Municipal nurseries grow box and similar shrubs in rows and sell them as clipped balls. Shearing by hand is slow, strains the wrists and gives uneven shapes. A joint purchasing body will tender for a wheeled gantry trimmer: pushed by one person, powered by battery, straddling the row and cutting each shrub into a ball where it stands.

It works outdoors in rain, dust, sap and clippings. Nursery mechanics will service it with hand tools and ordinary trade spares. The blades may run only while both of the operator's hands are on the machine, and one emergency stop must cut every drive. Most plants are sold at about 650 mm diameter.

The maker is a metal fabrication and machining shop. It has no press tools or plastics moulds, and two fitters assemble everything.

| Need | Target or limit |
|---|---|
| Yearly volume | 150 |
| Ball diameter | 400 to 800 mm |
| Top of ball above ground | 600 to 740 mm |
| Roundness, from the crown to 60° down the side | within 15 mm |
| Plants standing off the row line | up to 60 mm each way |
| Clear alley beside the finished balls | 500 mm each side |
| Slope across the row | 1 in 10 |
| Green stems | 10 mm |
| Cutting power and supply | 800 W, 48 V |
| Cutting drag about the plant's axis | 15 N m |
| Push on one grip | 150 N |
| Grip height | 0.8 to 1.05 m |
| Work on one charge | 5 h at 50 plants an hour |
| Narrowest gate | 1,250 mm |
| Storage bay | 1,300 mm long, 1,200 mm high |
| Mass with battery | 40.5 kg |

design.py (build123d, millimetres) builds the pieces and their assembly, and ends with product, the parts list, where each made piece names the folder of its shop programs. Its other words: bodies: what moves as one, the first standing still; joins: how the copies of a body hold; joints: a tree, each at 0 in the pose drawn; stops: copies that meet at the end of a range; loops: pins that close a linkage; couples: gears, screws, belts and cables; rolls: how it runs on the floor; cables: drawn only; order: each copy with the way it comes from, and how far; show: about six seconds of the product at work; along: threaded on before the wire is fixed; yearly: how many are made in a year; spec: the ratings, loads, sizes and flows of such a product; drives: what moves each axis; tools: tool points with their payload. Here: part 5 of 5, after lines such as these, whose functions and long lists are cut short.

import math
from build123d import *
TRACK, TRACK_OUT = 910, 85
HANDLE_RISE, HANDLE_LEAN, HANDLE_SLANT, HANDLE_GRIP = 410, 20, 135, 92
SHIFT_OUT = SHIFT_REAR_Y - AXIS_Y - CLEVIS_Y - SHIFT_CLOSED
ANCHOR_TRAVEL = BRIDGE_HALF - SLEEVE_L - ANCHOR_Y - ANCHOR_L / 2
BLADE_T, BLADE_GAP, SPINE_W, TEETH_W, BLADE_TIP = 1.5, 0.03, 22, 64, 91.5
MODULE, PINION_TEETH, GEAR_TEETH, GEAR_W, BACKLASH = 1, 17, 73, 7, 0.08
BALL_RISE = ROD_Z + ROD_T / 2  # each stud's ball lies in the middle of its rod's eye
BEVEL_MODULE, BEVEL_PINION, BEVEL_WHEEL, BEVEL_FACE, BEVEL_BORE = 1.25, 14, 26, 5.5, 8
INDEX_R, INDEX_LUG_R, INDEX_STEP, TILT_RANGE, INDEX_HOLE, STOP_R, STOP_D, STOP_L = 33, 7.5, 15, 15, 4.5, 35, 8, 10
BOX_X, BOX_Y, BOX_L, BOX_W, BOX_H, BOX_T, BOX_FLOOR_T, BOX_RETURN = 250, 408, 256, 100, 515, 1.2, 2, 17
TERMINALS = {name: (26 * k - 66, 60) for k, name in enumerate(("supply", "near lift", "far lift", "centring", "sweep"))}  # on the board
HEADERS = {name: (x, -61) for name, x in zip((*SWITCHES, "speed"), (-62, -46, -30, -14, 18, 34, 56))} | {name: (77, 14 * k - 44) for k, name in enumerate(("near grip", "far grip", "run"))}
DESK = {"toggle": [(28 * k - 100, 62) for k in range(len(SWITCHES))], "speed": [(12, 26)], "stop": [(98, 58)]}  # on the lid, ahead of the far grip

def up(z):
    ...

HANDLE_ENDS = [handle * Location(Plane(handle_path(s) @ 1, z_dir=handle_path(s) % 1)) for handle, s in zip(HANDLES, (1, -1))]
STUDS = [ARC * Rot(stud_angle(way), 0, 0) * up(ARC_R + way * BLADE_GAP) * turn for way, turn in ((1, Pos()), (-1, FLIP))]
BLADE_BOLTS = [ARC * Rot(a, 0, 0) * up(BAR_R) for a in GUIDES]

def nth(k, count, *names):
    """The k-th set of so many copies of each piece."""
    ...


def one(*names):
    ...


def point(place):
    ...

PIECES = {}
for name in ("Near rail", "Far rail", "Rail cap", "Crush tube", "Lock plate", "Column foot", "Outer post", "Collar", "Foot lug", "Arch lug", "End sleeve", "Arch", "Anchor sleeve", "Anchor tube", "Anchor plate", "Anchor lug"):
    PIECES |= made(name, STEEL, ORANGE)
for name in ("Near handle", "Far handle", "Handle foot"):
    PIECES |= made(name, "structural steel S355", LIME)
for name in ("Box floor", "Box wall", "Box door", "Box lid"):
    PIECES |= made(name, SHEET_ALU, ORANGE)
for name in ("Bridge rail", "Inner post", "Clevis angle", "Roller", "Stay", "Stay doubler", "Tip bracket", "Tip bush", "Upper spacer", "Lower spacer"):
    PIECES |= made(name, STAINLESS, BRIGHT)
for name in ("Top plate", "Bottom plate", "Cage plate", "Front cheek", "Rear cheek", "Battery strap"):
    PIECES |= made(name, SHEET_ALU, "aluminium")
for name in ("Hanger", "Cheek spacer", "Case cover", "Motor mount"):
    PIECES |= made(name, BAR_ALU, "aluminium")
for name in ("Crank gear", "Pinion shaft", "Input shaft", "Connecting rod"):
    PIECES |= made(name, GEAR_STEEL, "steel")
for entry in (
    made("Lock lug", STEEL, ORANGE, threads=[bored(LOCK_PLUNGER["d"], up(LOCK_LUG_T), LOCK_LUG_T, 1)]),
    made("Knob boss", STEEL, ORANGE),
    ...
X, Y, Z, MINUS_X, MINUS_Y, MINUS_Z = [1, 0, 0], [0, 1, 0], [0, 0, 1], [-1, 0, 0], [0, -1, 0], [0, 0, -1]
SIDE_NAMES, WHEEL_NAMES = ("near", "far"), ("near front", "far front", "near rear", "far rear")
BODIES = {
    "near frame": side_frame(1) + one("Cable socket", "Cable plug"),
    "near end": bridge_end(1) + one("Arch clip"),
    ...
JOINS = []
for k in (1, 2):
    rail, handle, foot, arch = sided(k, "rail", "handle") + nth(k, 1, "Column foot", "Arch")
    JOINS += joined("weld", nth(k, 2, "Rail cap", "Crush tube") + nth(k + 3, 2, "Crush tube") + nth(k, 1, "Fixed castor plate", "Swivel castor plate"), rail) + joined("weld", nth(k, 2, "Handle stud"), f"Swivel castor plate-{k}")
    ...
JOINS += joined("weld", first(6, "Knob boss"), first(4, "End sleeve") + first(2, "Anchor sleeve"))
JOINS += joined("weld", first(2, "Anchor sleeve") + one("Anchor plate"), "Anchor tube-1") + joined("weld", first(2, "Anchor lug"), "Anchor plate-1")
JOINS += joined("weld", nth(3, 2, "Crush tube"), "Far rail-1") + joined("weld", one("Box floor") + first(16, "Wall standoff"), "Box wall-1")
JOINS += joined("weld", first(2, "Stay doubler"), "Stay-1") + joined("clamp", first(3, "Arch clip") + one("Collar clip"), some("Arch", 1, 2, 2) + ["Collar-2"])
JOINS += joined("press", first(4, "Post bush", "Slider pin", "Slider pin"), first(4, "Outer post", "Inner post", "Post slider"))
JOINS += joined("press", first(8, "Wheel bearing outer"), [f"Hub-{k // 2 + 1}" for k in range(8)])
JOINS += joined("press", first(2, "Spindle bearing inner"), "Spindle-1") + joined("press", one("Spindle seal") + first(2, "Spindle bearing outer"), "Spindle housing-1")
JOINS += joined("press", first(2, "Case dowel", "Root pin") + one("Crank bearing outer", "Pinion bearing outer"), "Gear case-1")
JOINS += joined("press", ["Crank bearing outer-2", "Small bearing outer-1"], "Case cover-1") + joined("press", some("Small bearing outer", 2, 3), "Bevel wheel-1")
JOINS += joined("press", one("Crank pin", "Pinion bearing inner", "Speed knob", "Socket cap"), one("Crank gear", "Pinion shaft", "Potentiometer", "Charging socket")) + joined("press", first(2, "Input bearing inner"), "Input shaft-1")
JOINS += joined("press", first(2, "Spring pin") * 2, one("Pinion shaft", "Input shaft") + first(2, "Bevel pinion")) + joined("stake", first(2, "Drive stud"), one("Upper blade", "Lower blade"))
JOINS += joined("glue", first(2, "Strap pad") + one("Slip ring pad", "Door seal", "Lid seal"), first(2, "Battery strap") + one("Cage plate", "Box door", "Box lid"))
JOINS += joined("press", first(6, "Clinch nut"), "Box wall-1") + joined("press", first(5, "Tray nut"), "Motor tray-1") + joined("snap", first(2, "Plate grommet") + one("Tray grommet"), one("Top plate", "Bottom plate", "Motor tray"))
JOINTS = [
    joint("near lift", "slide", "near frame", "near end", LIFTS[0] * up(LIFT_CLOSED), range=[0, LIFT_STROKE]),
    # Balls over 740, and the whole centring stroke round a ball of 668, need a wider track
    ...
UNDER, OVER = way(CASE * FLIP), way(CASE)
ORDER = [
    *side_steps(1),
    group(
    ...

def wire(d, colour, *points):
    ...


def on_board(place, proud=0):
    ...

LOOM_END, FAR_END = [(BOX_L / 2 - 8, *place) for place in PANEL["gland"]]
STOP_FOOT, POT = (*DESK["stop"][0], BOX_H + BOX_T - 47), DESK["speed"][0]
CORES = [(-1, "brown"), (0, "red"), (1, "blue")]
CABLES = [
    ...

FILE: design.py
    *[wire(4, "grey", on_board(TERMINALS[name], 2), on_board((TERMINALS[name][0], 76), 12), on_board((TERMINALS[name][0] + 8, 72), 38), (60, 62 - 5 * k, 384), LOOM_END) for k, name in enumerate(("near lift", "centring", "sweep"))],
    wire(4, "grey", on_board(TERMINALS["far lift"], 2), on_board((TERMINALS["far lift"][0], 76), 12), (-24, 62, 356), (40, 90, 352), (94, 86, 290), (100, 84, 220), (100, 76, 100), FAR_END),
    # Switches on the lid, with slack to lift it
    *[
        wire(1.5, colour, (x + 5, y + 9.5 * n, BOX_H - 27), (x + 5, y - 4 + 6 * n, BOX_H - 70), on_board((u + 2.5 * n, v + 16), 24), on_board((u + 2.5 * n, v), 1))
        for (x, y), (u, v) in zip(DESK["toggle"], HEADERS.values()) for n, colour in CORES
    ],
    *[wire(1.5, colour, (POT[0] + 5 * n, POT[1] + 15, BOX_H - 3), (POT[0] + 6 + 3 * n, 42, BOX_H - 60), on_board((HEADERS["speed"][0] + 2.5 * n, HEADERS["speed"][1] + 16), 22), on_board((HEADERS["speed"][0] + 2.5 * n, HEADERS["speed"][1]), 1)) for n, colour in CORES],
    # The near grip's cores and the cutter's run signal, from the loom
    *[wire(1.5, colour, on_board((HEADERS[name][0], HEADERS[name][1] + 1.25 * n), 1), on_board((HEADERS[name][0] + 8, HEADERS[name][1] + 4 + 2 * n), 20), (92, 44 + 2 * n, 416), LOOM_END) for name in ("near grip", "run") for n, colour in CORES[::2]],
]

product = {
    "name": "Wheeled gantry ball trimmer",
    "yearly": 150,
    "pieces": PIECES,
    "bodies": BODIES,
    "joins": JOINS,
    "joints": JOINTS,
    "stops": [
        *[{"joint": name, "at": at, "between": [f"Star knob-{k}", "Bridge rail-1"]} for name, k, travel in (("near track", 1, TRACK_OUT), ("track", 4, TRACK_OUT), ("anchor", 5, ANCHOR_TRAVEL)) for at in (0, travel)],
        *[{"joint": "tilt", "at": at, "between": ["Elbow-1", f"Stop post-{k}"]} for k, at in enumerate((0, TILT_RANGE), 1)],
    ],
    # Each stud's ball sits in its rod's eye, where it tilts and slides a little
    "loops": [{"between": [f"{name} rod", f"{name} blade"], "type": "slot", "at": point(place * up(BALL_RISE - BLADE_GAP)), "axis": X, "along": OVER} for name, place in zip(("upper", "lower"), STUDS)],
    "couples": [
        {"follows": "pinion", "drive": "cutter", "ratio": -GEAR_TEETH / PINION_TEETH, "between": one("Pinion shaft", "Crank gear")},
        {"follows": "idler", "drive": "pinion", "ratio": BEVEL_PINION / BEVEL_WHEEL, "between": one("Bevel wheel", "Bevel pinion")},
        {"follows": "rotor", "drive": "idler", "ratio": BEVEL_WHEEL / BEVEL_PINION, "between": ["Bevel pinion-2", "Bevel wheel-1"]},  # the rotor also rolls round the wheel as the elbow tilts
    ],
    "drives": [
        *[{"joint": f"{name} lift", "by": nth(k, 1, "Lift actuator", "Lift actuator rod"), "rated": 750, "peak": 900, "speed": 12} for k, name in enumerate(SIDE_NAMES, 1)],
        {"joint": "centring", "by": one("Centring actuator", "Centring actuator rod"), "rated": 750, "peak": 900, "speed": 12},
        {"joint": "sweep", "by": one("Sweep gearbox", "Sweep shaft"), "rated": 15, "peak": 30, "speed": 120},
        {"joint": "cutter", "by": one("Cutter motor", "Cutter rotor"), "rated": 3.3, "peak": 6, "speed": 12600},
    ],
    "tools": [{"on": "Backing bar-1", "at": point(BLADE_BOLTS[2]), "payload_kg": 0}],
    "rolls": {"along": X, "wheels": [[f"{name} wheel", f"Tyre-{k}"] for k, name in enumerate(WHEEL_NAMES, 1)]},
    # 48 V, 30 A: battery with its protection, fuse, isolator, contactor. The stop button is in series with the contactor's coil and so cuts every drive.
    # 48 V, 20 A: loom, slip ring, plug, cutter controller, brushless motor with its Hall sensors and thermistor. The board's run relay starts it through the two signal rings.
    # 24 V, 15 A: converter, relay board, with a 5 A fuse for each motor and 1 A for the switches. Two relays reverse each motor, or short it to brake:
    # near lift (3 A; loom, coil, plug), far lift (3 A; own lead), centring (3 A; loom), sweep (3.5 A; loom; speed from the potentiometer through timer and MOSFET, cut back at 6.5 A or 28 N m).
    # Four toggle switches jog centring, far lift, near lift (these two level the bridge on a slope) and both lifts together. The end switches belong to the actuators.
    # The selector switches of sweep and cutter are fed through both grip buttons in series: these run only while both hands are on the grips, and brake when one lets go.
    # The charging socket goes through a 5 A fuse to the battery's own charging leads.
    "cables": CABLES,
    "order": ORDER,
    "show": [
        {"move": {"near lift": 200, "far lift": 200}, "seconds": 1.2},
        {"move": {"centring": SHIFT_OUT}, "seconds": 0.6},
        {"move": {"near lift": 0, "far lift": 0, "cutter": 720}, "seconds": 1.2},
        {"move": {"sweep": 360, "cutter": 3600}, "seconds": 3, "steady": True},
    ],
    "spec": {
        "grams": 40500,
        "volts": 48,
        "watts": 800,
        "run_hours": 5,
        "loads": [{"on": "Near handle-1", "newtons": 150, "way": MINUS_X, "at": point(HANDLE_ENDS[0] * up(-HANDLE_GRIP / 2))}, {"joint": "sweep", "newton_metres": 15}],
    },
}
